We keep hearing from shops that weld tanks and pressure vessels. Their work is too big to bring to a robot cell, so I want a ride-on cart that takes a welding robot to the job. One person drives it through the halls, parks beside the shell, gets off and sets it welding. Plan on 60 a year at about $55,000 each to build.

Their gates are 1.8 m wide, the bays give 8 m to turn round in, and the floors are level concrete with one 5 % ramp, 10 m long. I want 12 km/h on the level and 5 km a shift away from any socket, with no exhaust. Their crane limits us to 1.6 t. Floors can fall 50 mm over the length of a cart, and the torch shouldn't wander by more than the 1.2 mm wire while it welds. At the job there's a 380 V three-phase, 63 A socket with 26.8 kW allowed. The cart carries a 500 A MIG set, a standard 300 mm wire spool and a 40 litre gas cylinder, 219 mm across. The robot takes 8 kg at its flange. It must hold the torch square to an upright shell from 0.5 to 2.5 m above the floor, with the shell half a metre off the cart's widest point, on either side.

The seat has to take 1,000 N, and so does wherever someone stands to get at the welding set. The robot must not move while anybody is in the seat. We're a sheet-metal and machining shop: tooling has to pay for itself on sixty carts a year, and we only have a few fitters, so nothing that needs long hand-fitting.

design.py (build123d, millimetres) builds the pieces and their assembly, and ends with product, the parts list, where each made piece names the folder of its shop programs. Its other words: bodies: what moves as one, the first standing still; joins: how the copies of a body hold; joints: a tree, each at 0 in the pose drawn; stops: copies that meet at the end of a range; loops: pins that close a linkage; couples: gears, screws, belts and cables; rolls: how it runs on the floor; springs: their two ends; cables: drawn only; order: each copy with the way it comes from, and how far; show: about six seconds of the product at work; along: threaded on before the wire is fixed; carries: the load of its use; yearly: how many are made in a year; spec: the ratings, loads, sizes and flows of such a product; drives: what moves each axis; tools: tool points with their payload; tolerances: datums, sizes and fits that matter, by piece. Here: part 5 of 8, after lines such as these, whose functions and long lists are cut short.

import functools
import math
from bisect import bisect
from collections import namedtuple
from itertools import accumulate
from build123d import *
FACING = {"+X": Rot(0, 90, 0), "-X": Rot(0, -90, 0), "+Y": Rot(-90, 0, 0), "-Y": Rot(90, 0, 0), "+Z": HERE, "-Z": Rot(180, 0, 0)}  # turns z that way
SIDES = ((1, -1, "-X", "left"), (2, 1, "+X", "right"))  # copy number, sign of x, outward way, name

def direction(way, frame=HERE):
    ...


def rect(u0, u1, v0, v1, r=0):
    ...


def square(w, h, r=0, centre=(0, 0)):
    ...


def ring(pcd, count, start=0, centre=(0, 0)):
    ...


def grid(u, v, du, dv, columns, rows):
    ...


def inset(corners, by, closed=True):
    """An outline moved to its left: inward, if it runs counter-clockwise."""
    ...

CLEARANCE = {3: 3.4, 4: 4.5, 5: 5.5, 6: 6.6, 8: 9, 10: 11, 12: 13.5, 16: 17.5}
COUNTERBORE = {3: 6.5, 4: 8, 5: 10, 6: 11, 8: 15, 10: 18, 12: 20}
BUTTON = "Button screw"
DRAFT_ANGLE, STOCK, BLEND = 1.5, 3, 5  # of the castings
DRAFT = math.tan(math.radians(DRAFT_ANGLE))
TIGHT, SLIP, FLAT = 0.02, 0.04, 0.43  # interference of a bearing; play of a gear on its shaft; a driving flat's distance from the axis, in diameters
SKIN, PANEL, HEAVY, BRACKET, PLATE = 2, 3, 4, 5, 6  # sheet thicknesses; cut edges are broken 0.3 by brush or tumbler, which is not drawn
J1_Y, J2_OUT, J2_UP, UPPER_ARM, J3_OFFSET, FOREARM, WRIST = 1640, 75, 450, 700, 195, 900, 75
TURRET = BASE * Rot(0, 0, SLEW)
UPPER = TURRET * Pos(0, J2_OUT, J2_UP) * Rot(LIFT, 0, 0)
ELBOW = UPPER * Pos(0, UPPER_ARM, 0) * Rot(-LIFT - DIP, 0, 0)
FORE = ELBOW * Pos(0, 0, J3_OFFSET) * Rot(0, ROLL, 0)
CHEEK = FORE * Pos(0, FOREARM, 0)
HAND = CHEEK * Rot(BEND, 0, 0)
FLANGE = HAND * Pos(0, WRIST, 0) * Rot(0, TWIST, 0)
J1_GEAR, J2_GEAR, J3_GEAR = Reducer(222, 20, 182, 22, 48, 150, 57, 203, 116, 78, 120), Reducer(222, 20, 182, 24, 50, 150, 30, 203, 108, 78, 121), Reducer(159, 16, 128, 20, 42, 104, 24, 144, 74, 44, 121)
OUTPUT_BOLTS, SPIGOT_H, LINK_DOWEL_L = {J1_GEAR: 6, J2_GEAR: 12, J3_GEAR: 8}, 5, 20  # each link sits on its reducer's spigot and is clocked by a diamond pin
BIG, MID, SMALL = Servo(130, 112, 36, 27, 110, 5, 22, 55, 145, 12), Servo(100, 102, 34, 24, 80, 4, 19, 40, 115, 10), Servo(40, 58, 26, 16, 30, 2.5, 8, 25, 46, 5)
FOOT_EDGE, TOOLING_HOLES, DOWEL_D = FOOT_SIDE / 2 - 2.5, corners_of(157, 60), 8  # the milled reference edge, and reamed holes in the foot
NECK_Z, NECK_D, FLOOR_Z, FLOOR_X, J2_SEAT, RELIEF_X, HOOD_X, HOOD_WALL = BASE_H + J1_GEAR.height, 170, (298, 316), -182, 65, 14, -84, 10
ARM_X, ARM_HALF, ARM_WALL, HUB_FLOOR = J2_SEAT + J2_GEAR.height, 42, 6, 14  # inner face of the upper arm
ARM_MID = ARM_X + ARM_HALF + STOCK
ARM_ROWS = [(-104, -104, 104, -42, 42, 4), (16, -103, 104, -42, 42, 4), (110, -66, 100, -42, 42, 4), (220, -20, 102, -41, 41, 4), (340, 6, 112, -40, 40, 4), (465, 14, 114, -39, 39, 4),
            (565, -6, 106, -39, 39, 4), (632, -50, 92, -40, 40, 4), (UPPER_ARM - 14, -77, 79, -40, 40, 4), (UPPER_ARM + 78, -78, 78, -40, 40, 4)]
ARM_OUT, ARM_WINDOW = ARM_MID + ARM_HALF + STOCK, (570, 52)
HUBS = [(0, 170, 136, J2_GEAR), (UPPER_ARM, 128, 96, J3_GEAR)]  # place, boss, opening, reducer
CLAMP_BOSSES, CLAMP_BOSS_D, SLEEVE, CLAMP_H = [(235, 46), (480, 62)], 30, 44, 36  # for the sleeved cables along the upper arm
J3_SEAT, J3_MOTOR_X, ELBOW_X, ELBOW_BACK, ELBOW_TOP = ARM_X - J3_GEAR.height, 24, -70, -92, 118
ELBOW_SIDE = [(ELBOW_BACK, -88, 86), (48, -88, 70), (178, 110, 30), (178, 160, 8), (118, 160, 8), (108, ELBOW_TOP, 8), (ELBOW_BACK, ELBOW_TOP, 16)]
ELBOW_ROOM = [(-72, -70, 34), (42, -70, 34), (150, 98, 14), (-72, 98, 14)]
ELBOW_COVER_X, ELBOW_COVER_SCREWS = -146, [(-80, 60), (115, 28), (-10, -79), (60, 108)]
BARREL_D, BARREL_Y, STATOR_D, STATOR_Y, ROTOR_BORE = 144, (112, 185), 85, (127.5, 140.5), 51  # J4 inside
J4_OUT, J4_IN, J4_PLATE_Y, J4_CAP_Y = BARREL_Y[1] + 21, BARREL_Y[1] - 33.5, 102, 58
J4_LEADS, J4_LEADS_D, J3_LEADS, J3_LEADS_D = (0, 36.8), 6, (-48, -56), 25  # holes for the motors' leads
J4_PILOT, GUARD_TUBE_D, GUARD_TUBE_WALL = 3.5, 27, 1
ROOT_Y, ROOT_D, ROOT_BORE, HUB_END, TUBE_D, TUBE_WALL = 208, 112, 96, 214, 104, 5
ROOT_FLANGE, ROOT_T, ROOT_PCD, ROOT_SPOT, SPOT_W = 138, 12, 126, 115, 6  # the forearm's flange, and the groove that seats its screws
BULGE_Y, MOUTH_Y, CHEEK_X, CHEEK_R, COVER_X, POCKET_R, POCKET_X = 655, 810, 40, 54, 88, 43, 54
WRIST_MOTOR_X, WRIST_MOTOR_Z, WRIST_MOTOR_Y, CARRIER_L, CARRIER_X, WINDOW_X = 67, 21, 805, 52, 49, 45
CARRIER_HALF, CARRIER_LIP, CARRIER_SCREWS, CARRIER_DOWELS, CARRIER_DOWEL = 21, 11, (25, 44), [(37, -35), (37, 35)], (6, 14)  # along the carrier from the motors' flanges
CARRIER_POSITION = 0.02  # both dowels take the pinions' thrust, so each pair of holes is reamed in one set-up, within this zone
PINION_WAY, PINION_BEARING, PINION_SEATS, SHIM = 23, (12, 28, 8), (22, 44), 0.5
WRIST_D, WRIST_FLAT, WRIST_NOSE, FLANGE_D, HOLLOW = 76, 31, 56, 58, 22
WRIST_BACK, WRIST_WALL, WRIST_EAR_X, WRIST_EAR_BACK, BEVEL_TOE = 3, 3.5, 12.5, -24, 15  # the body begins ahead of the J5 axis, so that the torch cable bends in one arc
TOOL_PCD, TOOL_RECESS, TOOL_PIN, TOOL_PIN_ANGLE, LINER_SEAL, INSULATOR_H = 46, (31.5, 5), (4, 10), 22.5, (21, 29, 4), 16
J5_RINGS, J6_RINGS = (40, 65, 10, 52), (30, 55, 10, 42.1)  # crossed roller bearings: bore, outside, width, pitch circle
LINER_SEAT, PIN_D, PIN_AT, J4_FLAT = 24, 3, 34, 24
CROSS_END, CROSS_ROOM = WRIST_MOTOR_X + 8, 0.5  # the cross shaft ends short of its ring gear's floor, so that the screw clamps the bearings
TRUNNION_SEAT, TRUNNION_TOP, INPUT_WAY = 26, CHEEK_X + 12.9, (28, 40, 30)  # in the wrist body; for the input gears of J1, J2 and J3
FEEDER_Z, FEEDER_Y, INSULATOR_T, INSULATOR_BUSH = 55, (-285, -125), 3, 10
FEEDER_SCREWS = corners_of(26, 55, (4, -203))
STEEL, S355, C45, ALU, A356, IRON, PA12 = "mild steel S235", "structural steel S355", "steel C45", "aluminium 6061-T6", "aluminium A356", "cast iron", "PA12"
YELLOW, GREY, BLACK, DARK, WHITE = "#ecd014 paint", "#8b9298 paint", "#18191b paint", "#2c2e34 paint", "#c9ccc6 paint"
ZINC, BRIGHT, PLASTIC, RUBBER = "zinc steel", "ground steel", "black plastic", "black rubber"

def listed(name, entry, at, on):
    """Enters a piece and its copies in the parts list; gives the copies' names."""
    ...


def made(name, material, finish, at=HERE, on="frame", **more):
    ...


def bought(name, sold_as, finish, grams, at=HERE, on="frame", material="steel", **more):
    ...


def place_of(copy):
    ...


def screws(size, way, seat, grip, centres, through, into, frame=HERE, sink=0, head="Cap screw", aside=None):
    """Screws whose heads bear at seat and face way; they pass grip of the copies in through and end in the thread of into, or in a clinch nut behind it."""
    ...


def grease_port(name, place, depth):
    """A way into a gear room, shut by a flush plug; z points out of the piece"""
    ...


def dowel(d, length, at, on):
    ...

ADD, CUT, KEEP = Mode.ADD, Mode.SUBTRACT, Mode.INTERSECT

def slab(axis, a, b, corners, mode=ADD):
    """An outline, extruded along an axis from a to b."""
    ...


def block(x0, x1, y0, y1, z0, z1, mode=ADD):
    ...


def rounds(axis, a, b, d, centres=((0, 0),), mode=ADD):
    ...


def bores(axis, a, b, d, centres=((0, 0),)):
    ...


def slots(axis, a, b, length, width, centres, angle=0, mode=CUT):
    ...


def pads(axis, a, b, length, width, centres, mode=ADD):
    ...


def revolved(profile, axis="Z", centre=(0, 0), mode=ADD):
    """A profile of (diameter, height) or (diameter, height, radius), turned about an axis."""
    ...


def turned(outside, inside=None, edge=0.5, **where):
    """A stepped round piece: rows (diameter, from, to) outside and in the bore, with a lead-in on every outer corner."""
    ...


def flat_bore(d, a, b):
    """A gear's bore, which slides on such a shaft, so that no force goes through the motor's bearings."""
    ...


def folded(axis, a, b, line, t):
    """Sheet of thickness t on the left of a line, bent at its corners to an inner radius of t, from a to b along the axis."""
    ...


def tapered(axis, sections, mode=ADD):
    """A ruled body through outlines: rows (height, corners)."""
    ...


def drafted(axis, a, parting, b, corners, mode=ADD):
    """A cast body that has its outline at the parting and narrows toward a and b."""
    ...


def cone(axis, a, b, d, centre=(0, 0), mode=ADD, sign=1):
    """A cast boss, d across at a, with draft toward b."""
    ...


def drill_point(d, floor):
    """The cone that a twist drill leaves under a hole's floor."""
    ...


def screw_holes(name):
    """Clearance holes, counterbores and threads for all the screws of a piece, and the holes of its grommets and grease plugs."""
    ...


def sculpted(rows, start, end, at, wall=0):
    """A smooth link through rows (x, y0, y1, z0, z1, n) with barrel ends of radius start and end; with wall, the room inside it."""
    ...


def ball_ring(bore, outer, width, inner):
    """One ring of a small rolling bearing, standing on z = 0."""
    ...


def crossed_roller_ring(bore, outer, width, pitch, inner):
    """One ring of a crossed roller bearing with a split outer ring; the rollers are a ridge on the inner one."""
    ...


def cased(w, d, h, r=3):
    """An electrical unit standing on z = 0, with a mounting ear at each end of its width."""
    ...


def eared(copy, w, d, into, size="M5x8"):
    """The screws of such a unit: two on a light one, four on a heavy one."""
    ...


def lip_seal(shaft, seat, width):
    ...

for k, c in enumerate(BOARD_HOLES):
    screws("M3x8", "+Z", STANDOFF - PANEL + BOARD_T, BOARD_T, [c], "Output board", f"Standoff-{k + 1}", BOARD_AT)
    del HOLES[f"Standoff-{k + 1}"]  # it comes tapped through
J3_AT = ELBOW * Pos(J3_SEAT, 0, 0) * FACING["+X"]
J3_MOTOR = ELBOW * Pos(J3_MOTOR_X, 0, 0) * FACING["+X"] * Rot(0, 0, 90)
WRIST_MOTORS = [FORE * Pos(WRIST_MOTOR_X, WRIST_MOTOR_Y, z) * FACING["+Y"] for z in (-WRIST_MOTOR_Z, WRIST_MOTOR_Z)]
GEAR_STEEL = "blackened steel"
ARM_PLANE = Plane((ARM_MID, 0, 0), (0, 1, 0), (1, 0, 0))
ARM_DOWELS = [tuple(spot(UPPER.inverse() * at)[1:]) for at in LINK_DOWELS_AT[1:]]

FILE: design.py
@functools.cache
def upper_arm_outside():
    with BuildPart() as part:
        add(sculpted(ARM_ROWS, HUBS[0][1] / 2 + 19, HUBS[1][1] / 2 + 14, ARM_PLANE))
        for y, boss, _, g in HUBS:
            cone("X", ARM_MID - 20, ARM_X - STOCK, g.output + 4, (y, 0))
            fillet(part.edges(Select.NEW), BLEND)
            cone("X", ARM_MID + 20, ARM_OUT + STOCK, boss, (y, 0))
            fillet(part.edges(Select.NEW), BLEND)
        for centre in CLAMP_BOSSES:
            cone("X", ARM_MID + 30, ARM_OUT + STOCK, CLAMP_BOSS_D, centre)
            fillet(part.edges(Select.NEW), STOCK)
    return part.part


@functools.cache
def upper_arm_core():
    """The room inside, with its prints through both hubs and the window."""
    with BuildPart() as part:
        add(sculpted(ARM_ROWS, HUBS[0][1] / 2 + 19, HUBS[1][1] / 2 + 14, ARM_PLANE, ARM_WALL))
        for y, boss, opening, g in HUBS:
            bores("X", ARM_X - 10, ARM_X + HUB_FLOOR + STOCK, g.output + 2, [(y, 0)])
            cone("X", ARM_MID, ARM_OUT + 35, opening - STOCK, (y, 0))
            cone("X", ARM_MID, ARM_X - 25, g.output_pcd - 34, (y, 0))
        cone("X", ARM_MID, ARM_X - 25, 44, ARM_WINDOW)
    return part.part


@made("Upper arm", A356, YELLOW, UPPER, "upper arm")
def make_upper_arm():
    with BuildPart() as part:
        add(upper_arm_outside())
        add(upper_arm_core(), mode=CUT)
        for y, boss, opening, g in HUBS:
            bores("X", ARM_X - 10, ARM_X, g.output + 10, [(y, 0)])
            bores("X", ARM_OUT, ARM_OUT + 10, boss + 10, [(y, 0)])
            bores("X", ARM_X + HUB_FLOOR, ARM_OUT, opening, [(y, 0)])
            bores("X", ARM_X, ARM_X + HUB_FLOOR, g.spigot, [(y, 0)])
        bores("X", ARM_X, ARM_X + HUB_FLOOR, DOWEL_D, ARM_DOWELS)
        bores("X", ARM_OUT, ARM_OUT + 10, CLAMP_BOSS_D + 10, CLAMP_BOSSES)
        screw_holes("Upper arm")
    return part.part


def hub_cover(boss, opening):
    revolved([(0, 9), (opening - 8, 6), (opening - 8, -4), (opening - 0.6, -4), (opening - 0.6, 0), (boss - 2, 0), (boss - 2, 4, 2), (opening, 4), (opening - 10, 10, 8), (0, 13)])


@made("Shoulder cover", PA12, YELLOW, UPPER * Pos(ARM_OUT, 0, 0) * FACING["+X"], "upper arm")
def make_shoulder_cover():
    with BuildPart() as part:
        hub_cover(*HUBS[0][1:3])
        screw_holes("Shoulder cover")
    return part.part


@made("Elbow hub cover", PA12, YELLOW, UPPER * Pos(ARM_OUT, UPPER_ARM, 0) * FACING["+X"], "upper arm")
def make_elbow_hub_cover():
    with BuildPart() as part:
        hub_cover(*HUBS[1][1:3])
        screw_holes("Elbow hub cover")
    return part.part


CLAMPS = [  # y along the sleeve
    TURRET * Pos(0, 0, FLOOR_Z[1] + 6) * Rot(0, -DRAFT_ANGLE, 0) * Rot(0, 0, 135) * Pos(0, 92, 0),
    *(UPPER * Pos(ARM_OUT, *centre) * FACING["+X"] * Rot(0, 0, turn) for centre, turn in zip(CLAMP_BOSSES, (4, 0))),
]


@bought("Sleeve clamp", "hinged clamp for a cable sleeve of 44, rubber lined, on an M8 foot", PLASTIC, 60, CLAMPS, ["turret", "upper arm", "upper arm"], "PA6")
def make_sleeve_clamp():
    with BuildPart() as part:
        rounds("Z", 0, CLAMP_H - SLEEVE / 2, 24)
        turned([(SLEEVE + 12, -13, 13)], axis="Y", centre=(0, CLAMP_H), edge=1)
        slab("Y", -10, 10, square(SLEEVE + 24, 10, 4, (0, CLAMP_H)))  # hinge and catch
        bores("Y", -13, 13, SLEEVE + 0.5, [(0, CLAMP_H)])
        screw_holes("Sleeve clamp")
    return part.part


for k, link in enumerate(("Turret", "Upper arm", "Upper arm")):
    screws("M8x16", "+Z", 5, 5, [(0, 0)], f"Sleeve clamp-{k + 1}", link, CLAMPS[k], sink=CLAMP_H + SLEEVE / 2 + 1)
for (y, boss, opening, g), output, cover in zip(HUBS, ("J2 output", "J3 output"), ("Shoulder cover", "Elbow hub cover")):
    screws("M12x30", "+X", ARM_X + HUB_FLOOR, HUB_FLOOR, ring(g.output_pcd, OUTPUT_BOLTS[g], 0, (y, 0)), "Upper arm", output, UPPER)
    screws("M4x10", "+Z", 4, 4, ring((boss + opening) / 2 - 1, 3), cover, "Upper arm", place_of(cover), head=BUTTON)

# ======================================================================== elbow, J3 and J4

J4_AXIS = (0, J3_OFFSET)


@functools.cache
def elbow_outside():
    with BuildPart() as part:
        drafted("X", ELBOW_X - STOCK, 0, J3_SEAT + STOCK, [(y - STOCK * (y == ELBOW_BACK), z, r) for y, z, r in ELBOW_SIDE])
        rounds("Y", BARREL_Y[0] - 10, BARREL_Y[1] + 10, BARREL_D, [J4_AXIS])
        drafted("X", -100, 0, 100, rect(-200, BARREL_Y[1] + STOCK + 2, -200, 300), KEEP)
        tapered("X", [(x, rect(0, BARREL_Y[0] - STOCK - 2 + abs(x) * DRAFT, ELBOW_TOP + 3 - abs(x) * DRAFT, 300)) for x in (-80, 0, 80)], CUT)
        cone("X", J3_SEAT + STOCK, J3_SEAT - J3_GEAR.nose + 1, J3_GEAR.pilot - 2 * STOCK, mode=CUT)
    return part.part


@functools.cache
def elbow_cores():
    with BuildPart() as room:
        drafted("X", ELBOW_X - 45, 0, J3_MOTOR_X - STOCK, ELBOW_ROOM)
    with BuildPart() as barrel:
        revolved([(0, BARREL_Y[0] - 45), (66, BARREL_Y[0] - 45), (75, BARREL_Y[0] - 10), (75, BARREL_Y[1] + 10), (66, BARREL_Y[1] + 45), (0, BARREL_Y[1] + 45)], "Y", J4_AXIS)
    return room.part, barrel.part


J3_MOTOR_SEAT = square(MID.side + 6, MID.side + 6, 11)
ELBOW_TOOLING, TOOLING_SINK = [(-56, 82), (118, 80), (88, 28)], 10  # sunk holes beside the reducer, which screw the casting to its fixture
J4_BORES = [(90, BARREL_Y[1] - 28, BARREL_Y[1]), (STATOR_D, STATOR_Y[0], BARREL_Y[1] - 28), (STATOR_D - 3, BARREL_Y[0], STATOR_Y[0])]  # for reducer, stator and end plate


@made("Elbow housing", A356, YELLOW, ELBOW, "elbow")
def make_elbow_housing():
    with BuildPart() as part:
        add(elbow_outside())
        add(elbow_cores(), mode=CUT)
        block(J3_SEAT, J3_SEAT + 10, -200, 200, -200, ELBOW_TOP + 50, CUT)
        block(ELBOW_X - 10, ELBOW_X, -200, 200, -200, ELBOW_TOP + 50, CUT)
        block(-100, 100, ELBOW_BACK - 10, ELBOW_BACK, -200, 200, CUT)
        block(-100, 100, BARREL_Y[1], BARREL_Y[1] + 10, 0, 300, CUT)
        bores("Y", BARREL_Y[0] - 10, BARREL_Y[0], BARREL_D + 4, [J4_AXIS])
        bores("X", J3_SEAT - J3_GEAR.nose - 2, J3_SEAT, J3_GEAR.pilot)
        slab("X", J3_MOTOR_X - STOCK - 1, J3_MOTOR_X, J3_MOTOR_SEAT, CUT)
        bores("X", J3_MOTOR_X - 1, J3_MOTOR_X + MID.spigot + 1, MID.pilot)
        bores("X", J3_MOTOR_X, J3_SEAT, INPUT_WAY[2])
        for d, a, b in J4_BORES:
            bores("Y", a, b, d, [J4_AXIS])
        bores("Z", ELBOW_TOP - 32, ELBOW_TOP + 5, J3_LEADS_D, [J3_LEADS])
        bores("X", 0, J3_SEAT, CLEARANCE[8], ELBOW_TOOLING)
        bores("X", J3_SEAT - TOOLING_SINK, J3_SEAT, COUNTERBORE[8], ELBOW_TOOLING)
        add([drill_point(COUNTERBORE[8], Pos(J3_SEAT - TOOLING_SINK, *c) * FACING["+X"]) for c in ELBOW_TOOLING], mode=CUT)
        screw_holes("Elbow housing")
    return part.part


@made("Elbow cover", PA12, YELLOW, ELBOW, "elbow")
def make_elbow_cover():
    with BuildPart() as part:
        slab("X", ELBOW_X - 4, ELBOW_X, inset([*ELBOW_SIDE[:2], (178, ELBOW_TOP - 2, 16), (ELBOW_BACK, ELBOW_TOP - 2, 16)], 1))
        tapered("X", [(ELBOW_X - 4, [(-70, -68, 34), (50, -68, 34), (132, 94, 14), (-70, 94, 14)]), (ELBOW_COVER_X + 8, square(124, 124, 30)), (ELBOW_COVER_X, square(108, 108, 24))])
        tapered("X", [(ELBOW_X, [(-67, -65, 31), (48, -65, 31), (127, 91, 11), (-67, 91, 11)]), (ELBOW_X - 4, [(-67, -65, 31), (48, -65, 31), (127, 91, 11), (-67, 91, 11)]), (ELBOW_COVER_X + 9, square(118, 118, 27)), (ELBOW_COVER_X + 3, square(106, 106, 22))], CUT)
        screw_holes("Elbow cover")
    return part.part


JUNCTION_AT = ELBOW * Pos(0, -22, ELBOW_TOP) * Rot(0, DRAFT_ANGLE, 0) * Pos(36, 0, 0) * Rot(0, 0, 90)


@bought("Junction box", "junction box with keyed sockets for three servo motors", PLASTIC, 160, JUNCTION_AT, "elbow", "PA6")
def make_junction_box():
    with BuildPart() as part:
        cased(64, 50, 34, 5)
        screw_holes("Junction box")
    return part.part


eared("Junction box", 64, 50, "Elbow housing", "M4x12")
J3_PORT_X = J3_SEAT - J3_GEAR.nose - 2.5
grease_port("Elbow housing", ELBOW * Pos(J3_PORT_X, ELBOW_BACK, 0) * FACING["-Y"], 36)
grease_port("Elbow housing", ELBOW * Pos(J3_PORT_X, 0, ELBOW_SIDE[0][1] + J3_PORT_X * DRAFT) * FACING["-Z"], 31)
screws("M4x12", "-X", ELBOW_X - 4, 4, ELBOW_COVER_SCREWS, "Elbow cover", "Elbow housing", ELBOW, head=BUTTON)
screws("M8x20", "-Z", -MID.flange, MID.flange, ring(MID.pcd, 4, 45), "Medium motor-2", "Elbow housing", J3_MOTOR)
screws("M6x30", "+Z", J3_GEAR.thick, J3_GEAR.thick, ring(J3_GEAR.case_pcd, 16, 11.25), "J3 reducer", "Elbow housing", J3_AT)

J4_AT, J4_TURNING = ELBOW * Pos(0, 0, J3_OFFSET) * FACING["+Y"], FORE * FACING["+Y"]  # z along the forearm, from J3
J4_UNIT, J4_MOTOR = "hollow strain wave reducer, size 25, 50 to 1, 39 N m, bore 29, output spigot 76 x 4", "frameless servo motor kit, 200 V winding, 85 by 13, 1.4 N m"
J4_BRAKE, J4_ENCODER, J4_BEARING = "spring-applied ring brake 2 N m, 24 V, bore 50", "magnetic encoder ring and reader 64, bore 50, absolute, with battery-free turn counter", "ball bearing 6810, 50 x 65 x 7"


@bought("J4 reducer", J4_UNIT, "grey steel", 1428, J4_AT * Pos(0, 0, BARREL_Y[1]), "elbow")
def make_j4_reducer():
    with BuildPart() as part:
        turned([(90, -27.5, 0), (115, 0, 9), (90, 9, 17)], [(35.9, -27.5, 2), (76.9, 2, 17)])
        screw_holes("J4 reducer")
    return part.part


@bought("J4 output", J4_UNIT, BRIGHT, 420, J4_TURNING * Pos(0, 0, BARREL_Y[1]), "forearm", "bearing steel")
def make_j4_output():
    with BuildPart() as part:
        turned([(76, 2.3, 21)], [(35.9, 2.3, 21)])
        screw_holes("J4 output")
    return part.part


@bought("J4 input shaft", J4_UNIT, BRIGHT, 200, J4_AT * Pos(0, 0, BARREL_Y[1]), "J4 rotor")
def make_j4_input_shaft():
    with BuildPart() as part:
        turned([(42, -33.5, -27.9), (35, -27.9, 22)], [(29, -33.5, 22)], 0)
        screw_holes("J4 input shaft")
    return part.part


@bought("J4 stator", J4_MOTOR, "copper", 336, J4_AT * Pos(0, 0, STATOR_Y[0]), "elbow", "laminated silicon steel")
def make_j4_stator():
    with BuildPart() as part:
        turned([(80, -5.5, 0), (STATOR_D, 0, 13), (80, 13, 18.5)], [(65.6, -5.5, 0), (63, 0, 13), (65.6, 13, 18.5)], 0)
        with Locations((0, 0, -5.5), (0, 0, 18.5)), PolarLocations(36.5, 18, 10):
            Box(10, 1, 8, mode=CUT)  # between the coils
    return part.part


@bought("J4 magnet rotor", J4_MOTOR, "nickel", 120, J4_AT * Pos(0, 0, STATOR_Y[0]), "J4 rotor")
def make_j4_magnet_rotor():
    with BuildPart() as part:
        turned([(61.8, -1, 14)], [(ROTOR_BORE, -1, 14)], 0)
        with PolarLocations(30.9, 20):
            Box(6, 0.5, 30, mode=CUT)  # between the magnets
    return part.part


@made("J4 rotor shaft", C45, BRIGHT, J4_AT, "J4 rotor")
def make_j4_rotor_shaft():
    with BuildPart() as part:
        turned([(50 + TIGHT, J4_CAP_Y + 8, BARREL_Y[0] - 1), (ROTOR_BORE - 0.03, BARREL_Y[0] - 1, STATOR_Y[1] + 1), (55, STATOR_Y[1] + 1, J4_IN + 3)], [(43, J4_CAP_Y + 8, J4_IN - 5), (29, J4_IN - 5, J4_IN), (42.02, J4_IN, J4_IN + 3)], 0.3)
        block(J4_FLAT, 30, -30, 30, J4_CAP_Y, J4_PLATE_Y, CUT)  # drives the brake disc
        screw_holes("J4 rotor shaft")
    return part.part


@made("J4 end plate", ALU, YELLOW, J4_AT, "elbow")
def make_j4_end_plate():
    with BuildPart() as part:
        turned([(BARREL_D - 2, J4_PLATE_Y, BARREL_Y[0]), (J4_BORES[2][0] - 0.03, BARREL_Y[0], BARREL_Y[0] + 4)], [(61, J4_PLATE_Y, J4_PLATE_Y + 2), (65 - TIGHT, J4_PLATE_Y + 2, BARREL_Y[0] + 4)])
        bores("Z", J4_PLATE_Y, BARREL_Y[0] + 4, J4_LEADS_D, [J4_LEADS])
        screw_holes("J4 end plate")
    return part.part


@bought("J4 bearing outer ring", J4_BEARING, BRIGHT, 32, J4_AT * Pos(0, 0, J4_PLATE_Y + 2), "elbow", "bearing steel")
def make_j4_bearing_outer_ring():
    with BuildPart() as part:
        ball_ring(50, 65, 7, False)
    return part.part


@bought("J4 bearing inner ring", J4_BEARING, BRIGHT, 20, J4_AT * Pos(0, 0, J4_PLATE_Y + 2), "J4 rotor", "bearing steel")
def make_j4_bearing_inner_ring():
    with BuildPart() as part:
        ball_ring(50, 65, 7, True)
    return part.part


@bought("J4 brake", J4_BRAKE, GEAR_STEEL, 620, J4_AT * Pos(0, 0, J4_PLATE_Y), "elbow")
def make_j4_brake():
    with BuildPart() as part:
        turned([(104, -24, 0)], [(56, -24, -8), (83, -8, 0)])
        block(-4, 4, 33.5, 60, -24, 0, CUT)  # the way for the motor's lead
        screw_holes("J4 brake")
    return part.part


@bought("J4 brake disc", J4_BRAKE, BRIGHT, 110, J4_AT * Pos(0, 0, J4_PLATE_Y), "J4 rotor")
def make_j4_brake_disc():
    with BuildPart() as part:
        turned([(55, -16, -7.8), (66, -7.8, -0.5)], [(50.08, -16, -0.5)], 0)
        block(J4_FLAT + 0.03, 25.5, -8, 8, -16, -0.5)
    return part.part


@bought("J4 encoder ring", J4_ENCODER, BRIGHT, 70, J4_AT * Pos(0, 0, J4_CAP_Y + 9), "J4 rotor")
def make_j4_encoder_ring():
    with BuildPart() as part:
        turned([(64, 0, 8)], [(50.06, 0, 8)], 0.3)
    return part.part


@bought("J4 encoder reader", J4_ENCODER, "green", 20, J4_AT * Pos(0, 0, J4_PLATE_Y - 24), "elbow", "PA6")
def make_j4_encoder_reader():
    with BuildPart() as part:
        block(-18, 18, -48, -32.6, -10, 0)
        screw_holes("J4 encoder reader")
    return part.part


@made("J4 cap", PA12, YELLOW, J4_AT, "elbow")
def make_j4_cap():
    with BuildPart() as part:
        revolved([(GUARD_TUBE_D - 2 * GUARD_TUBE_WALL, J4_CAP_Y, 1.4), (BARREL_D - 26, J4_CAP_Y, 8), (BARREL_D - 26, J4_PLATE_Y - 4), (BARREL_D - 2, J4_PLATE_Y - 4), (BARREL_D - 2, J4_PLATE_Y), (BARREL_D - 32, J4_PLATE_Y),
                  (BARREL_D - 32, J4_CAP_Y + 3, 5), (34, J4_CAP_Y + 3), (34, J4_CAP_Y + 13), (GUARD_TUBE_D + 1.4, J4_CAP_Y + 13), (GUARD_TUBE_D + 0.4, J4_CAP_Y + 12),
                  (GUARD_TUBE_D + 0.4, J4_CAP_Y + 3), (GUARD_TUBE_D - 2 * GUARD_TUBE_WALL, J4_CAP_Y + 3)])  # its boss is the guard tube's rear bearing
        bores("Z", J4_CAP_Y, J4_CAP_Y + 3, 12, [(0, 44)])
        screw_holes("J4 cap")
    return part.part


@made("J4 hub", ALU, "black anodised", J4_TURNING, "forearm")
def make_j4_hub():
    with BuildPart() as part:
        turned([(ROOT_FLANGE, J4_OUT - 7, ROOT_Y), (ROOT_BORE - 0.1, ROOT_Y, HUB_END)], [(92, J4_OUT - 7, J4_OUT - J4_PILOT), (76.03, J4_OUT - J4_PILOT, J4_OUT), (38, J4_OUT, J4_OUT + 2), (GUARD_TUBE_D + 0.1, J4_OUT + 2, HUB_END)])
        screw_holes("J4 hub")
    return part.part


@made("J4 guard tube", STEEL, ZINC, J4_TURNING, "forearm")
def make_j4_guard_tube():
    """Turns with the forearm, borne at both ends, and shields the cables from the spinning shaft."""
    with BuildPart() as part:
        turned([(GUARD_TUBE_D, J4_CAP_Y + 4, HUB_END)], [(GUARD_TUBE_D - 2 * GUARD_TUBE_WALL, J4_CAP_Y + 4, HUB_END)], 0)
    return part.part


screws("M4x16", "+Z", BARREL_Y[1] + 9, 9, ring(102, 12), "J4 reducer", "Elbow housing", J4_AT)
screws("M4x16", "+Z", HUB_END, HUB_END - J4_OUT, ring(57, 12), "J4 hub", "J4 output", J4_TURNING)
screws("M3x8", "-Z", J4_IN - 5, 5, ring(35.5, 6), "J4 rotor shaft", "J4 input shaft", J4_AT)
screws("M4x30", "-Z", J4_PLATE_Y - 24, 24, ring(93, 4, 45), "J4 brake", "J4 end plate", J4_AT)
screws("M3x16", "-Z", J4_PLATE_Y - 34, 10, [(-12, -41), (12, -41)], "J4 encoder reader", "J4 brake", J4_AT)
screws("M5x25", "-Z", J4_PLATE_Y - 4, 14, ring(130, 4, 45), ["J4 cap", "J4 end plate"], "Elbow housing", J4_AT)

# ======================================================================== forearm and wrist


def cheek_outline(r, y0, corner):
    return [(y0, -r, corner), (FOREARM + r, -r, r - 0.01), (FOREARM + r, r, r - 0.01), (y0, r, corner)]


@functools.cache
def forearm_outside():
    """A tube that swells on one side for the wrist motors, and ends in the cheek."""
    with BuildPart() as part:
        slab("X", 0, COVER_X + 10, cheek_outline(CHEEK_R, BULGE_Y - 30, 0))
        drafted("Z", -60, 0, 60, [(0, BULGE_Y - 25), (44, BULGE_Y - 25, 10), (COVER_X + STOCK + 1, BULGE_Y + 15, 10), (COVER_X + STOCK + 1, 1000), (CHEEK_X - STOCK - 1, 1000), (CHEEK_X - STOCK - 1, MOUTH_Y), (0, MOUTH_Y)], KEEP)
        with BuildPart():
            revolved([(0, ROOT_Y), (ROOT_D, ROOT_Y), (ROOT_D, ROOT_Y + 36, 40), (TUBE_D + 2, ROOT_Y + 72, 60), (TUBE_D, BULGE_Y), (TUBE_D, MOUTH_Y + 10), (0, MOUTH_Y + 10)], "Y")
            drafted("Z", -70, 0, 70, rect(-100, 100, ROOT_Y - 10, MOUTH_Y - 0.5), KEEP)
        with BuildPart():
            rounds("Y", ROOT_Y - 10, ROOT_Y + 30, ROOT_FLANGE)
            drafted("Z", -80, 0, 80, rect(-100, 100, ROOT_Y - STOCK - 2, ROOT_Y + ROOT_T + STOCK + 1.5), KEEP)
        fillet(part.edges(Select.NEW).filter_by_position(Axis.Y, ROOT_Y + ROOT_T, ROOT_Y + 30), STOCK)
    return part.part


MOTOR_ROOM_Y = WRIST_MOTOR_Y - SMALL.body - SMALL.brake - SMALL.encoder - 14


@functools.cache
def forearm_core():
    bore = TUBE_D - 2 * TUBE_WALL
    with BuildPart() as part:
        revolved([(0, ROOT_Y - 60), (80, ROOT_Y - 60), (ROOT_BORE - 6, ROOT_Y - 12), (ROOT_BORE - 6, HUB_END + 6), (bore, HUB_END + 40), (bore, MOUTH_Y + 10), (bore - 10, MOUTH_Y + 50), (0, MOUTH_Y + 50)], "Y")
        tapered("Z", [(z, rect(CHEEK_X - 7 - abs(z) * DRAFT, COVER_X, MOUTH_Y - 30, FOREARM)) for z in (-60, 0, 60)], CUT)  # the mouth is open to the full bore but beside the cheek
        drafted("Z", 5 - POCKET_R, 0, POCKET_R - 5, rect(10, COVER_X + 50, MOTOR_ROOM_Y + 5, MOUTH_Y - 22, 8))
    return part.part


WINDOW, CARRIER_SEAT = (rect(a, WRIST_MOTOR_Y + b + 7.5, -POCKET_R, POCKET_R, 7) for a, b in ((MOTOR_ROOM_Y, CARRIER_LIP), (WRIST_MOTOR_Y, CARRIER_L - 0.5)))
CARRIER_PINS = [(WRIST_MOTOR_Y + y, z) for y, z in CARRIER_DOWELS]


@made("Forearm", A356, YELLOW, FORE, "forearm")
def make_forearm():
    with BuildPart() as part:
        add(forearm_outside())
        add(forearm_core(), mode=CUT)
        block(-100, 100, ROOT_Y - 20, ROOT_Y, -100, 100, CUT)
        block(COVER_X, COVER_X + 10, BULGE_Y - 30, 1000, -100, 100, CUT)
        bores("X", CHEEK_X - 10, CHEEK_X, 2 * CHEEK_R + 44, [(FOREARM, 0)])
        bores("Y", ROOT_Y, HUB_END + 2, ROOT_BORE)
        revolved(rect(ROOT_SPOT, ROOT_FLANGE + 20, ROOT_Y + ROOT_T, ROOT_Y + ROOT_T + SPOT_W), "Y", mode=CUT)
        slab("X", POCKET_X, COVER_X, cheek_outline(POCKET_R, WRIST_MOTOR_Y, 7), CUT)
        slab("X", WINDOW_X, COVER_X, WINDOW, CUT)
        slab("X", CARRIER_X, COVER_X, CARRIER_SEAT, CUT)
        bores("X", CHEEK_X, CARRIER_X, CARRIER_DOWEL[0], CARRIER_PINS)
        bores("X", CHEEK_X, CHEEK_X + J5_RINGS[2] - 0.05, J5_RINGS[1], [(FOREARM, 0)])
        bores("X", CHEEK_X, POCKET_X, J5_RINGS[1] - 5, [(FOREARM, 0)])
        screw_holes("Forearm")
    return part.part


@made("Wrist cover", ALU, YELLOW, FORE, "forearm")
def make_wrist_cover():
    """Lies on the cheek and on the motor carrier, and so shuts the gear room; these joints have liquid gasket, which is not drawn"""
    with BuildPart() as part:
        slab("X", COVER_X, COVER_X + 5, cheek_outline(CHEEK_R - 1, BULGE_Y + 18, 12))
        screw_holes("Wrist cover")
    return part.part


CARRIER_W, CARRIER_FOOT = 2 * POCKET_R - 0.06, CARRIER_X - WRIST_MOTOR_X


@made("Motor carrier", ALU, "aluminium", FORE * Pos(WRIST_MOTOR_X, WRIST_MOTOR_Y, 0), "forearm")
def make_motor_carrier():
    """Fills the pocket as the wall between gears and motors; two dowels place it and take the pinions' thrust."""
    with BuildPart() as part:
        low, both = CARRIER_FOOT, [(0, -WRIST_MOTOR_Z), (0, WRIST_MOTOR_Z)]
        slab("Z", -CARRIER_W / 2, CARRIER_W / 2, [(-CARRIER_HALF, 0), (CARRIER_HALF, 0), (CARRIER_HALF, CARRIER_L), (low, CARRIER_L), (low, CARRIER_LIP), (-CARRIER_HALF, CARRIER_LIP)])
        bores("Y", 0, SMALL.spigot + 0.5, SMALL.pilot, both)
        bores("Y", 0, CARRIER_L, PINION_WAY, both)
        for a, b in ((0, PINION_SEATS[0] + PINION_BEARING[2]), (PINION_SEATS[1], CARRIER_L)):
            bores("Y", a, b, PINION_BEARING[1] - TIGHT / 2, both)
        bores("X", low, low + 8, CARRIER_DOWEL[0], CARRIER_DOWELS)
        screw_holes("Motor carrier")
    return part.part


def carrier_holes(x, centres, *datums):
    return {"datums": [list(d) for d in datums], "features": [{"at": [x, *c], "d": CARRIER_DOWEL[0], "size": "H7", "position": CARRIER_POSITION} for c in centres]}


TOLERANCES = {  # datums: the face that seats, and the J5 bore or the motors' face
    "Forearm": carrier_holes(CARRIER_X - 4, CARRIER_PINS, (CARRIER_X, WRIST_MOTOR_Y + CARRIER_DOWELS[0][0], WRIST_MOTOR_Z), (CHEEK_X + J5_RINGS[2] / 2, FOREARM, J5_RINGS[1] / 2)),
    "Motor carrier": carrier_holes(CARRIER_FOOT + 4, CARRIER_DOWELS, (CARRIER_FOOT, CARRIER_DOWELS[0][0], WRIST_MOTOR_Z), (0, 0, 0)),
}
dowel(*CARRIER_DOWEL, [FORE * Pos(CHEEK_X + 1, *c) * FACING["+X"] for c in CARRIER_PINS], "forearm")
for k, z in enumerate((-WRIST_MOTOR_Z, WRIST_MOTOR_Z)):
    screws("M3x12", "-Y", WRIST_MOTOR_Y - SMALL.flange, SMALL.flange, ring(SMALL.pcd, 4, 45, (WRIST_MOTOR_X, z)), f"Small motor-{k + 1}", "Motor carrier", FORE)
screws("M5x40", "+X", CARRIER_X + 32, 32, [(WRIST_MOTOR_Y + y, 0) for y in CARRIER_SCREWS], "Motor carrier", "Forearm", FORE, sink=COVER_X - CARRIER_X - 32)
COVER_SCREW_R = 48.3
screws("M4x12", "+X", COVER_X + 5, 5, [*((y, s * COVER_SCREW_R) for y in (MOTOR_ROOM_Y + 10, WRIST_MOTOR_Y + 30, FOREARM) for s in (-1, 1)), (FOREARM + COVER_SCREW_R, 0)], "Wrist cover", "Forearm", FORE, head=BUTTON)

grease_port("Forearm", FORE * Pos(WRIST_MOTOR_X, FOREARM + CHEEK_R, 0) * FACING["+Y"], 13)
grease_port("Forearm", FORE * Pos(WRIST_MOTOR_X, FOREARM - 22, -CHEEK_R) * FACING["-Z"], 13)
for _, s, out, _ in SIDES:
    screws("M5x20", "+Y", ROOT_Y + ROOT_T, ROOT_T, [c for c in ring(ROOT_PCD, 8, 22.5) if s * c[0] > 0], "Forearm", "J4 hub", FORE, aside=tuple(200 * v for v in direction(out, FORE)))

J5_GEARS, J6_GEARS, J6_BEVELS = "hypoid reducer set 50 to 1, lapped", "hypoid reducer set 15 to 1, lapped", "spiral bevel reducer set 2 to 1, lapped"
J5_FIXED, J5_AT, J6_FIXED, J6_AT = CHEEK * FACING["+X"], HAND * FACING["+X"], HAND * FACING["+Y"], FLANGE * Pos(0, -WRIST, 0) * FACING["+Y"]  # z along the axis, from the wrist centre
J5_BEARING, J6_BEARING = "crossed roller bearing 40 x 65 x 10, split outer ring, 10.6 kN", "crossed roller bearing 30 x 55 x 10, split outer ring, 8.36 kN"
TO_CENTRE = FOREARM - WRIST_MOTOR_Y


def hypoid_pinion(head, tip):
    """Its collar and its nut carry the thrust into the bearings; the motor's shaft slides in it and takes none."""
    collar = CARRIER_L + SHIM
    revolved([(0, 8), (12, 8), (12, collar), (17, collar), (17, collar + 2.5), (11, collar + 4), (11, head - 1), (12, head), (10, tip), (0, tip)])
    flat_bore(SMALL.shaft, 8, SMALL.reach + 1)


PINION_THREAD = {"d": 12, "pitch": 1, "from": [0, 0, PINION_SEATS[0]]}


@bought("J5 pinion", J5_GEARS, BRIGHT, 50, WRIST_MOTORS[0], "J5 rotor", threads=[{"male": True, **PINION_THREAD, "to": [0, 0, 8]}])
def make_j5_pinion():
    with BuildPart() as part:
        hypoid_pinion(TO_CENTRE - 33, TO_CENTRE - 22)
    return part.part


@bought("J6 pinion", J6_GEARS, BRIGHT, 60, WRIST_MOTORS[1], "J6 rotor", threads=[{"male": True, **PINION_THREAD, "to": [0, 0, 8]}])
def make_j6_pinion():
    with BuildPart() as part:
        hypoid_pinion(TO_CENTRE - 19, TO_CENTRE - 7)
    return part.part


# J5's 50 N m push a pinion with 2 kN; each bearing of its back-to-back pair bears 10 kN of static thrust
ANGULAR, PINION_BEARINGS = "angular contact ball bearing 7001 B 2RS, 12 x 28 x 8, sealed", [m * Pos(0, 0, z) for m in WRIST_MOTORS for z in PINION_SEATS]


def pinion_balls(play=0, mode=ADD):
    """The balls, drawn as one ring"""
    with Locations((0, 0, PINION_BEARING[2] / 2)):
        Torus(sum(PINION_BEARING[:2]) / 4, 2.4 + play, mode=mode)


@bought("Pinion bearing outer ring", ANGULAR, BRIGHT, 13, PINION_BEARINGS, "forearm", "bearing steel")
def make_pinion_bearing_outer_ring():
    with BuildPart() as part:
        turned([(PINION_BEARING[1], 0, PINION_BEARING[2])], [(PINION_WAY, 0, PINION_BEARING[2])], 0.3)
        pinion_balls(0.04, CUT)
    return part.part


@bought("Pinion bearing inner ring", ANGULAR, BRIGHT, 8, PINION_BEARINGS, ["J5 rotor", "J5 rotor", "J6 rotor", "J6 rotor"], "bearing steel")
def make_pinion_bearing_inner_ring():
    with BuildPart() as part:
        turned([(18, 0, PINION_BEARING[2])], [(PINION_BEARING[0], 0, PINION_BEARING[2])], 0)
        pinion_balls()
    return part.part


@bought("Pinion nut", "lock nut KM 1, M12 x 1, with locking patch", BRIGHT, 7, WRIST_MOTORS, ["J5 rotor", "J6 rotor"], threads=[{"male": False, **PINION_THREAD, "to": [0, 0, PINION_SEATS[0] - 4]}])
def make_pinion_nut():
    """Preloads the pair of bearings."""
    with BuildPart() as part:
        z = PINION_SEATS[0]
        turned([(22, z - 4, z - 1), (17, z - 1, z)], [(12, z - 4, z)], 0)
        pads("Z", z - 4, z, 4, 3, [(-11, 0), (11, 0)], CUT)
        pads("Z", z - 4, z, 3, 4, [(0, -11), (0, 11)], CUT)
    return part.part


@bought("Pinion shim", "shim rings DIN 988 12 x 18, a pack of 0.2 to 0.8", BRIGHT, 0.5, WRIST_MOTORS, ["J5 rotor", "J6 rotor"])
def make_pinion_shim():
    """Picked for the mounting distance that is marked on the gear set."""
    with BuildPart() as part:
        turned([(18, CARRIER_L, CARRIER_L + SHIM)], [(12.05, CARRIER_L, CARRIER_L + SHIM)], 0)
    return part.part


CROSS_BEARINGS = [J5_AT * Pos(0, 0, x) for x in (WRIST_FLAT - 3, TRUNNION_TOP - 6)]
listed("Cross bearing outer ring", {"bought": "BEARING 6900"}, CROSS_BEARINGS, "wrist")
listed("Cross bearing inner ring", {"bought": "BEARING 6900"}, CROSS_BEARINGS, "cross shaft")


@functools.cache
def make_cross_bearing_outer_ring():
    with BuildPart() as part:
        ball_ring(10, 22, 6, False)
    return part.part


@functools.cache
def make_cross_bearing_inner_ring():
    with BuildPart() as part:
        ball_ring(10, 22, 6, True)
    return part.part


@bought("J5 bearing outer ring", J5_BEARING, BRIGHT, 93, J5_FIXED * Pos(0, 0, CHEEK_X - 0.05), "forearm", "bearing steel")
def make_j5_bearing_outer_ring():
    with BuildPart() as part:
        crossed_roller_ring(*J5_RINGS, False)
    return part.part


@bought("J5 bearing inner ring", J5_BEARING, BRIGHT, 67, J5_AT * Pos(0, 0, CHEEK_X - 0.05), "wrist", "bearing steel")
def make_j5_bearing_inner_ring():
    with BuildPart() as part:
        crossed_roller_ring(*J5_RINGS, True)
    return part.part


@made("J5 retainer", ALU, "black anodised", J5_FIXED, "forearm")
def make_j5_retainer():
    with BuildPart() as part:
        turned([(88, CHEEK_X - 5.05, CHEEK_X - 0.05)], [(56, CHEEK_X - 5.05, CHEEK_X - 0.05)], 0.4)
        screw_holes("J5 retainer")
    return part.part


@bought("J5 seal", "shaft seal 46 x 56 x 4, NBR", RUBBER, 5, J5_FIXED * Pos(0, 0, CHEEK_X - 5), "forearm", "rubber NBR")
def make_j5_seal():
    with BuildPart() as part:
        lip_seal(46, 56, 4)
    return part.part


@made("J5 trunnion", C45, BRIGHT, J5_AT, "wrist")
def make_j5_trunnion():
    with BuildPart() as part:
        low, top = WRIST_FLAT - 3, TRUNNION_TOP
        turned([(TRUNNION_SEAT - 0.02, low, WRIST_FLAT), (46, WRIST_FLAT, CHEEK_X - 0.05), (40, CHEEK_X - 0.05, top)], [(22 - TIGHT / 2, low, low + 6), (19, low + 6, top - 6), (22 - TIGHT / 2, top - 6, top)], 0.3)
        screw_holes("J5 trunnion")
    return part.part


@made("Cross spacer", C45, BRIGHT, J5_AT, "cross shaft")
def make_cross_spacer():
    with BuildPart() as part:
        turned([(13, WRIST_FLAT + 3, TRUNNION_TOP - 6)], [(10.2, WRIST_FLAT + 3, TRUNNION_TOP - 6)], 0)
    return part.part


@bought("J5 ring gear", J5_GEARS, BRIGHT, 150, J5_AT, "wrist")
def make_j5_ring_gear():
    with BuildPart() as part:
        a, floor, face = CHEEK_X + 9.95 + SHIM, TRUNNION_TOP + 0.3, WRIST_MOTOR_X - 6.5  # its recess centres it on the trunnion
        revolved([(19, floor), (J5_RINGS[0] + 0.02, floor), (J5_RINGS[0] + 0.02, a), (46, a), (46, POCKET_X + 0.5), (78, POCKET_X + 0.5), (78, face), (62, face), (60, face - 3.5), (19, face - 3.5)])
        screw_holes("J5 ring gear")
    return part.part


@bought("Ring gear shim", "shim rings DIN 988 40 x 50, a pack of 0.3 to 0.8", BRIGHT, 3, J5_AT * Pos(0, 0, CHEEK_X + 9.95), "wrist")
def make_ring_gear_shim():
    """Picked for J5's backlash."""
    with BuildPart() as part:
        turned([(50, 0, SHIM)], [(J5_RINGS[0] + 0.1, 0, SHIM)], 0)
    return part.part


@bought("J6 ring gear", J6_GEARS, BRIGHT, 130, J5_AT, "cross shaft")
def make_j6_ring_gear():
    with BuildPart() as part:
        a, face = TRUNNION_TOP, WRIST_MOTOR_X + 6.5
        revolved([(10, a), (13.5, a), (13.5, face - 4), (24, face + 2.5), (42, face + 2.5), (44, face), (58, face), (58, face + 7), (0, face + 7), (0, CROSS_END + CROSS_ROOM), (10, CROSS_END + CROSS_ROOM)])
        pads("Z", WRIST_MOTOR_X, CROSS_END + CROSS_ROOM, 6.4, 1.5, [(0, -4.76), (0, 4.76)])  # sit on the cross shaft's two flats
        screw_holes("J6 ring gear")
    return part.part


@bought("J6 bevel pinion", J6_BEVELS, BRIGHT, 60, J5_AT, "cross shaft")
def make_j6_bevel_pinion():
    with BuildPart() as part:
        revolved([(0, BEVEL_TOE), (BEVEL_TOE, BEVEL_TOE), (21, 21), (13, 22), (13, WRIST_FLAT - 3), (10, WRIST_FLAT - 3), (10, CROSS_END), (0, CROSS_END)])
        pads("Z", WRIST_MOTOR_X - 1, WRIST_MOTOR_X + 9, 12, 2, [(0, -5), (0, 5)], CUT)
        screw_holes("J6 bevel pinion")
    return part.part


@functools.cache
def wrist_blank():
    with BuildPart() as part:
        wall = WRIST_BACK + WRIST_WALL
        turned([(WRIST_D, WRIST_EAR_BACK, WRIST_NOSE)], [(LINER_SEAT, WRIST_EAR_BACK, wall), (44, wall, WRIST_NOSE - 9.95), (55, WRIST_NOSE - 9.95, WRIST_NOSE)], 1)
    return part.part


@made("Wrist body", ALU, "black anodised", J6_FIXED, "wrist")
def make_wrist_body():
    """A ring ahead of the J5 axis, with an ear beside the torch cable that holds the bevel pinion."""
    with BuildPart() as part:
        add(wrist_blank())
        block(WRIST_FLAT, WRIST_D, -WRIST_D, WRIST_D, WRIST_EAR_BACK, WRIST_NOSE, CUT)
        block(-WRIST_D, WRIST_EAR_X, -WRIST_D, WRIST_D, WRIST_EAR_BACK, WRIST_BACK, CUT)
        bores("X", BEVEL_TOE - 0.5, WRIST_FLAT, TRUNNION_SEAT)
        screw_holes("Wrist body")
    return part.part


grease_port("Wrist body", J6_FIXED * Pos(-WRIST_D / 2, 0, 28) * FACING["-X"], 18)
LINER_END = WRIST - TOOL_RECESS[1] + 1


@made("Wrist liner", ALU, "black anodised", J6_FIXED, "wrist")
def make_wrist_liner():
    """Leads the torch cable from its bell mouth past the gears; the flange's seal runs on it."""
    with BuildPart() as part:
        wall, outside, bore = WRIST_BACK + WRIST_WALL, LINER_SEAL[0], HOLLOW - 4
        revolved([(bore + 3, WRIST_BACK), (LINER_SEAT - 0.03, WRIST_BACK), (LINER_SEAT - 0.03, wall), (outside, wall + 1.5), (outside, LINER_END - 1), (outside - 1, LINER_END), (bore, LINER_END),
                  (bore, WRIST_BACK + 5), (bore + 0.8, WRIST_BACK + 2.5)])
    return part.part


@bought("Liner seal", "shaft seal 21 x 29 x 4, NBR", RUBBER, 2, J6_AT * Pos(0, 0, WRIST - TOOL_RECESS[1]) * FACING["-Z"], "flange", "rubber NBR")
def make_liner_seal():
    with BuildPart() as part:
        lip_seal(*LINER_SEAL)
    return part.part


@bought("J6 bearing outer ring", J6_BEARING, BRIGHT, 71, J6_FIXED * Pos(0, 0, WRIST_NOSE - 9.95), "wrist", "bearing steel")
def make_j6_bearing_outer_ring():
    with BuildPart() as part:
        crossed_roller_ring(*J6_RINGS, False)
    return part.part


@bought("J6 bearing inner ring", J6_BEARING, BRIGHT, 49, J6_AT * Pos(0, 0, WRIST_NOSE - 9.95), "flange", "bearing steel")
def make_j6_bearing_inner_ring():
    with BuildPart() as part:
        crossed_roller_ring(*J6_RINGS, True)
    return part.part


@made("J6 retainer", ALU, "black anodised", J6_FIXED, "wrist")
def make_j6_retainer():
    with BuildPart() as part:
        turned([(WRIST_D - 2, WRIST_NOSE + 0.05, WRIST_NOSE + 6)], [(47, WRIST_NOSE + 0.05, WRIST_NOSE + 6)], 0.4)
        screw_holes("J6 retainer")
    return part.part


@bought("J6 seal", "shaft seal 37 x 47 x 4, NBR", RUBBER, 4, J6_FIXED * Pos(0, 0, WRIST_NOSE + 1.5), "wrist", "rubber NBR")
def make_j6_seal():
    with BuildPart() as part:
        lip_seal(37, 47, 4)
    return part.part


TOOL_PIN_AT = ring(TOOL_PCD, 1, TOOL_PIN_ANGLE)[0]


@made("Tool flange", C45, BRIGHT, J6_AT, "flange")
def make_tool_flange():
    """Its recess centres the tool, and its pin clocks it."""
    with BuildPart() as part:
        recess = WRIST - TOOL_RECESS[1]
        seal = recess - LINER_SEAL[2]
        turned([(30 + TIGHT, 22, WRIST_NOSE + 0.05), (37, WRIST_NOSE + 0.05, WRIST - 10), (FLANGE_D, WRIST - 10, WRIST)],
               [(HOLLOW, 22, seal), (LINER_SEAL[1], seal, recess), (TOOL_RECESS[0], recess, WRIST)])
        bores("Z", WRIST - TOOL_PIN[1] / 2, WRIST, TOOL_PIN[0], [TOOL_PIN_AT])
        bores("X", -20, 20, PIN_D, [(0, PIN_AT)])
        screw_holes("Tool flange")
    return part.part


@bought("J6 bevel gear", J6_BEVELS, BRIGHT, 110, J6_AT, "flange")
def make_j6_bevel_gear():
    with BuildPart() as part:
        revolved([(HOLLOW, 9.5), (2 * BEVEL_TOE, BEVEL_TOE / 2 + 0.6), (42, 11.1), (42, 16), (37, 17), (37, WRIST_NOSE - 9.95), (30 - 2 * TIGHT, WRIST_NOSE - 9.95), (30 - 2 * TIGHT, 21.5), (HOLLOW, 21.5)])
        bores("X", -20, 20, PIN_D, [(0, PIN_AT)])
    return part.part


listed("Cross pin", {"bought": f"ISO2338 {PIN_D}x6"}, [J6_AT * Pos(0, 0, PIN_AT) * FACING[out] * Pos(0, 0, 12) for _, _, out, _ in SIDES], "flange")
dowel(*TOOL_PIN, J6_AT * Pos(*TOOL_PIN_AT, WRIST - TOOL_PIN[1] / 2), "flange")
screws("M3x12", "-Z", CHEEK_X - 5.05, 5.05, ring(77, 6), "J5 retainer", "Forearm", J5_FIXED, head=BUTTON)
screws("M3x35", "+Z", WRIST_MOTOR_X - 10, WRIST_MOTOR_X - 10 - WRIST_FLAT, ring(33, 10), ["J5 ring gear", "J5 trunnion"], "Wrist body", J5_AT)
screws("M4x12", "+Z", WRIST_MOTOR_X + 13.5, WRIST_MOTOR_X + 13.5 - CROSS_END, [(0, 0)], "J6 ring gear", "J6 bevel pinion", J5_AT)
screws("M3x12", "+Z", WRIST_NOSE + 6, 6, ring(66, 4, 45), "J6 retainer", "Wrist body", J6_FIXED)

# ======================================================================== torch, wire feeder and spool

TORCH, TORCH_AT = "water-cooled robot MIG torch 500 A with collision mount, rotary cable joint and 22 degree neck", FLANGE * FACING["+Y"]
NECK_START, NECK_STRAIGHT, NECK_BEND, NECK_END, NOZZLE_L = 170, 55, 22, 70, 70
NOZZLE_AT = TORCH_AT * Pos(0, 0, NECK_START + NECK_STRAIGHT) * Rot(0, NECK_BEND, 0) * Pos(0, 0, NECK_END)


@bought("Insulating flange", "insulating flange for a robot torch, glass fabric and epoxy", PLASTIC, 80, TORCH_AT, "flange", "FR4")
def make_insulating_flange():
    """Keeps the welding current out of the wrist's bearings: no screw passes from the torch to the arm."""
    with BuildPart() as part:
        turned([(TOOL_RECESS[0] - 0.03, -3.5, 0), (62, 0, INSULATOR_H)], [(HOLLOW - 2, -3.5, INSULATOR_H - 4), (TOOL_RECESS[0], INSULATOR_H - 4, INSULATOR_H)])
        bores("Z", 0, TOOL_PIN[1] / 2 + 1, TOOL_PIN[0], [TOOL_PIN_AT])
        rounds("Z", INSULATOR_H, INSULATOR_H + 4, TOOL_PIN[0], [TOOL_PIN_AT])
        screw_holes("Insulating flange")
    return part.part


@bought("Torch mount", TORCH, PLASTIC, 900, TORCH_AT, "flange", "aluminium")
def make_torch_mount():
    with BuildPart() as part:
        spigot = TOOL_RECESS[0] - 0.03
        revolved([(HOLLOW - 2, INSULATOR_H - 3.5), (spigot, INSULATOR_H - 3.5), (spigot, INSULATOR_H), (62, INSULATOR_H), (62, 22), (70, 26), (70, 84, 6), (58, 96), (58, 120, 6), (40, 140), (36, NECK_START), (0, NECK_START), (0, 30), (HOLLOW - 2, 30)])
        bores("Z", INSULATOR_H, INSULATOR_H + 5, TOOL_PIN[0] + 0.02, [TOOL_PIN_AT])
        screw_holes("Torch mount")
    return part.part


@bought("Torch neck", TORCH, "blackened steel", 280, TORCH_AT * Pos(0, 0, NECK_START), "flange", "copper")
def make_torch_neck():
    with BuildPart() as part:
        with BuildLine() as path:
            bend = math.radians(NECK_BEND)
            FilletPolyline((0, 0, 0), (0, 0, NECK_STRAIGHT), (NECK_END * math.sin(bend), 0, NECK_STRAIGHT + NECK_END * math.cos(bend)), radius=120)
        with BuildSketch():
            Circle(10)
        sweep(path=path.line)
    return part.part


@bought("Gas nozzle", TORCH, "copper", 90, NOZZLE_AT, "flange", "copper")
def make_gas_nozzle():
    with BuildPart() as part:
        revolved([(9, 0), (25, 0), (25, 45), (18, NOZZLE_L), (15, NOZZLE_L), (21, 44), (21, 8), (9, 8)])
    return part.part


@bought("Contact tip", TORCH, "copper", 25, NOZZLE_AT, "flange", "copper")
def make_contact_tip():
    with BuildPart() as part:
        revolved([(1.4, 0), (9, 0), (9, 58), (5, NOZZLE_L), (1.4, NOZZLE_L)])
    return part.part


screws("M4x16", "+Z", 9, 9, ring(TOOL_PCD, 4, 45), "Insulating flange", "Tool flange", TORCH_AT, sink=INSULATOR_H - 9)
for start, out in ((0, "+Y"), (90, "-X")):
    screws("M4x20", "+Z", INSULATOR_H + 12, 12, ring(TOOL_PCD, 2, start), "Torch mount", "Insulating flange", TORCH_AT, sink=NECK_START - INSULATOR_H - 12, aside=tuple(150 * v for v in direction(out, TORCH_AT)))


@made("Feeder bracket", STEEL, YELLOW, ELBOW, "elbow")
def make_feeder_bracket():
    with BuildPart() as part:
        folded("Y", FEEDER_Y[0], ELBOW_BACK - PLATE, [(-58, 165), (-58, FEEDER_Z), (58, FEEDER_Z), (58, 165)], PANEL)
        slots("X", -60, 60, 58, 13, grid(-235, 95, 85, 40, 2, 2))
        bores("Z", FEEDER_Z, FEEDER_Z + PANEL, INSULATOR_BUSH + 0.5, FEEDER_SCREWS)
    return part.part


@made("Feeder insulator", PA12, "black plastic", ELBOW, "elbow")
def make_feeder_insulator():
    """The feeder is at welding voltage; this plate, its bushes and the washers under them keep the current out of the arm"""
    with BuildPart() as part:
        top = FEEDER_Z + PANEL
        slab("Z", top, top + INSULATOR_T, rect(-46, 51, FEEDER_Y[0] + 2, FEEDER_Y[1] + 3, 6))
        rounds("Z", FEEDER_Z + 0.3, top, INSULATOR_BUSH, FEEDER_SCREWS)
        bores("Z", FEEDER_Z, top + INSULATOR_T, CLEARANCE[6], FEEDER_SCREWS)
    return part.part


@bought("Insulating washer", "insulating washer 6.6 x 20 x 3, glass fabric and epoxy", "#b8a060 plastic", 2, [ELBOW * Pos(*c, FEEDER_Z) for c in FEEDER_SCREWS], "elbow", "FR4")
def make_insulating_washer():
    with BuildPart() as part:
        turned([(20, -INSULATOR_T, 0)], [(CLEARANCE[6], -INSULATOR_T, 0)], 0)
    return part.part


@made("Feeder plate", STEEL, YELLOW, ELBOW, "elbow")
def make_feeder_plate():
    with BuildPart() as part:
        slab("Y", ELBOW_BACK - PLATE, ELBOW_BACK, rect(-61, 61, FEEDER_Z - 3, 150, 6))
        screw_holes("Feeder plate")
    return part.part


FEEDER = "four-roll wire feeder 24 V 120 W, gear motor with encoder, 2 to 15 m/min, with gas valve"
ROLL_AT = ELBOW * Pos(0, -215, J3_OFFSET - 20.3) * FACING["-X"]
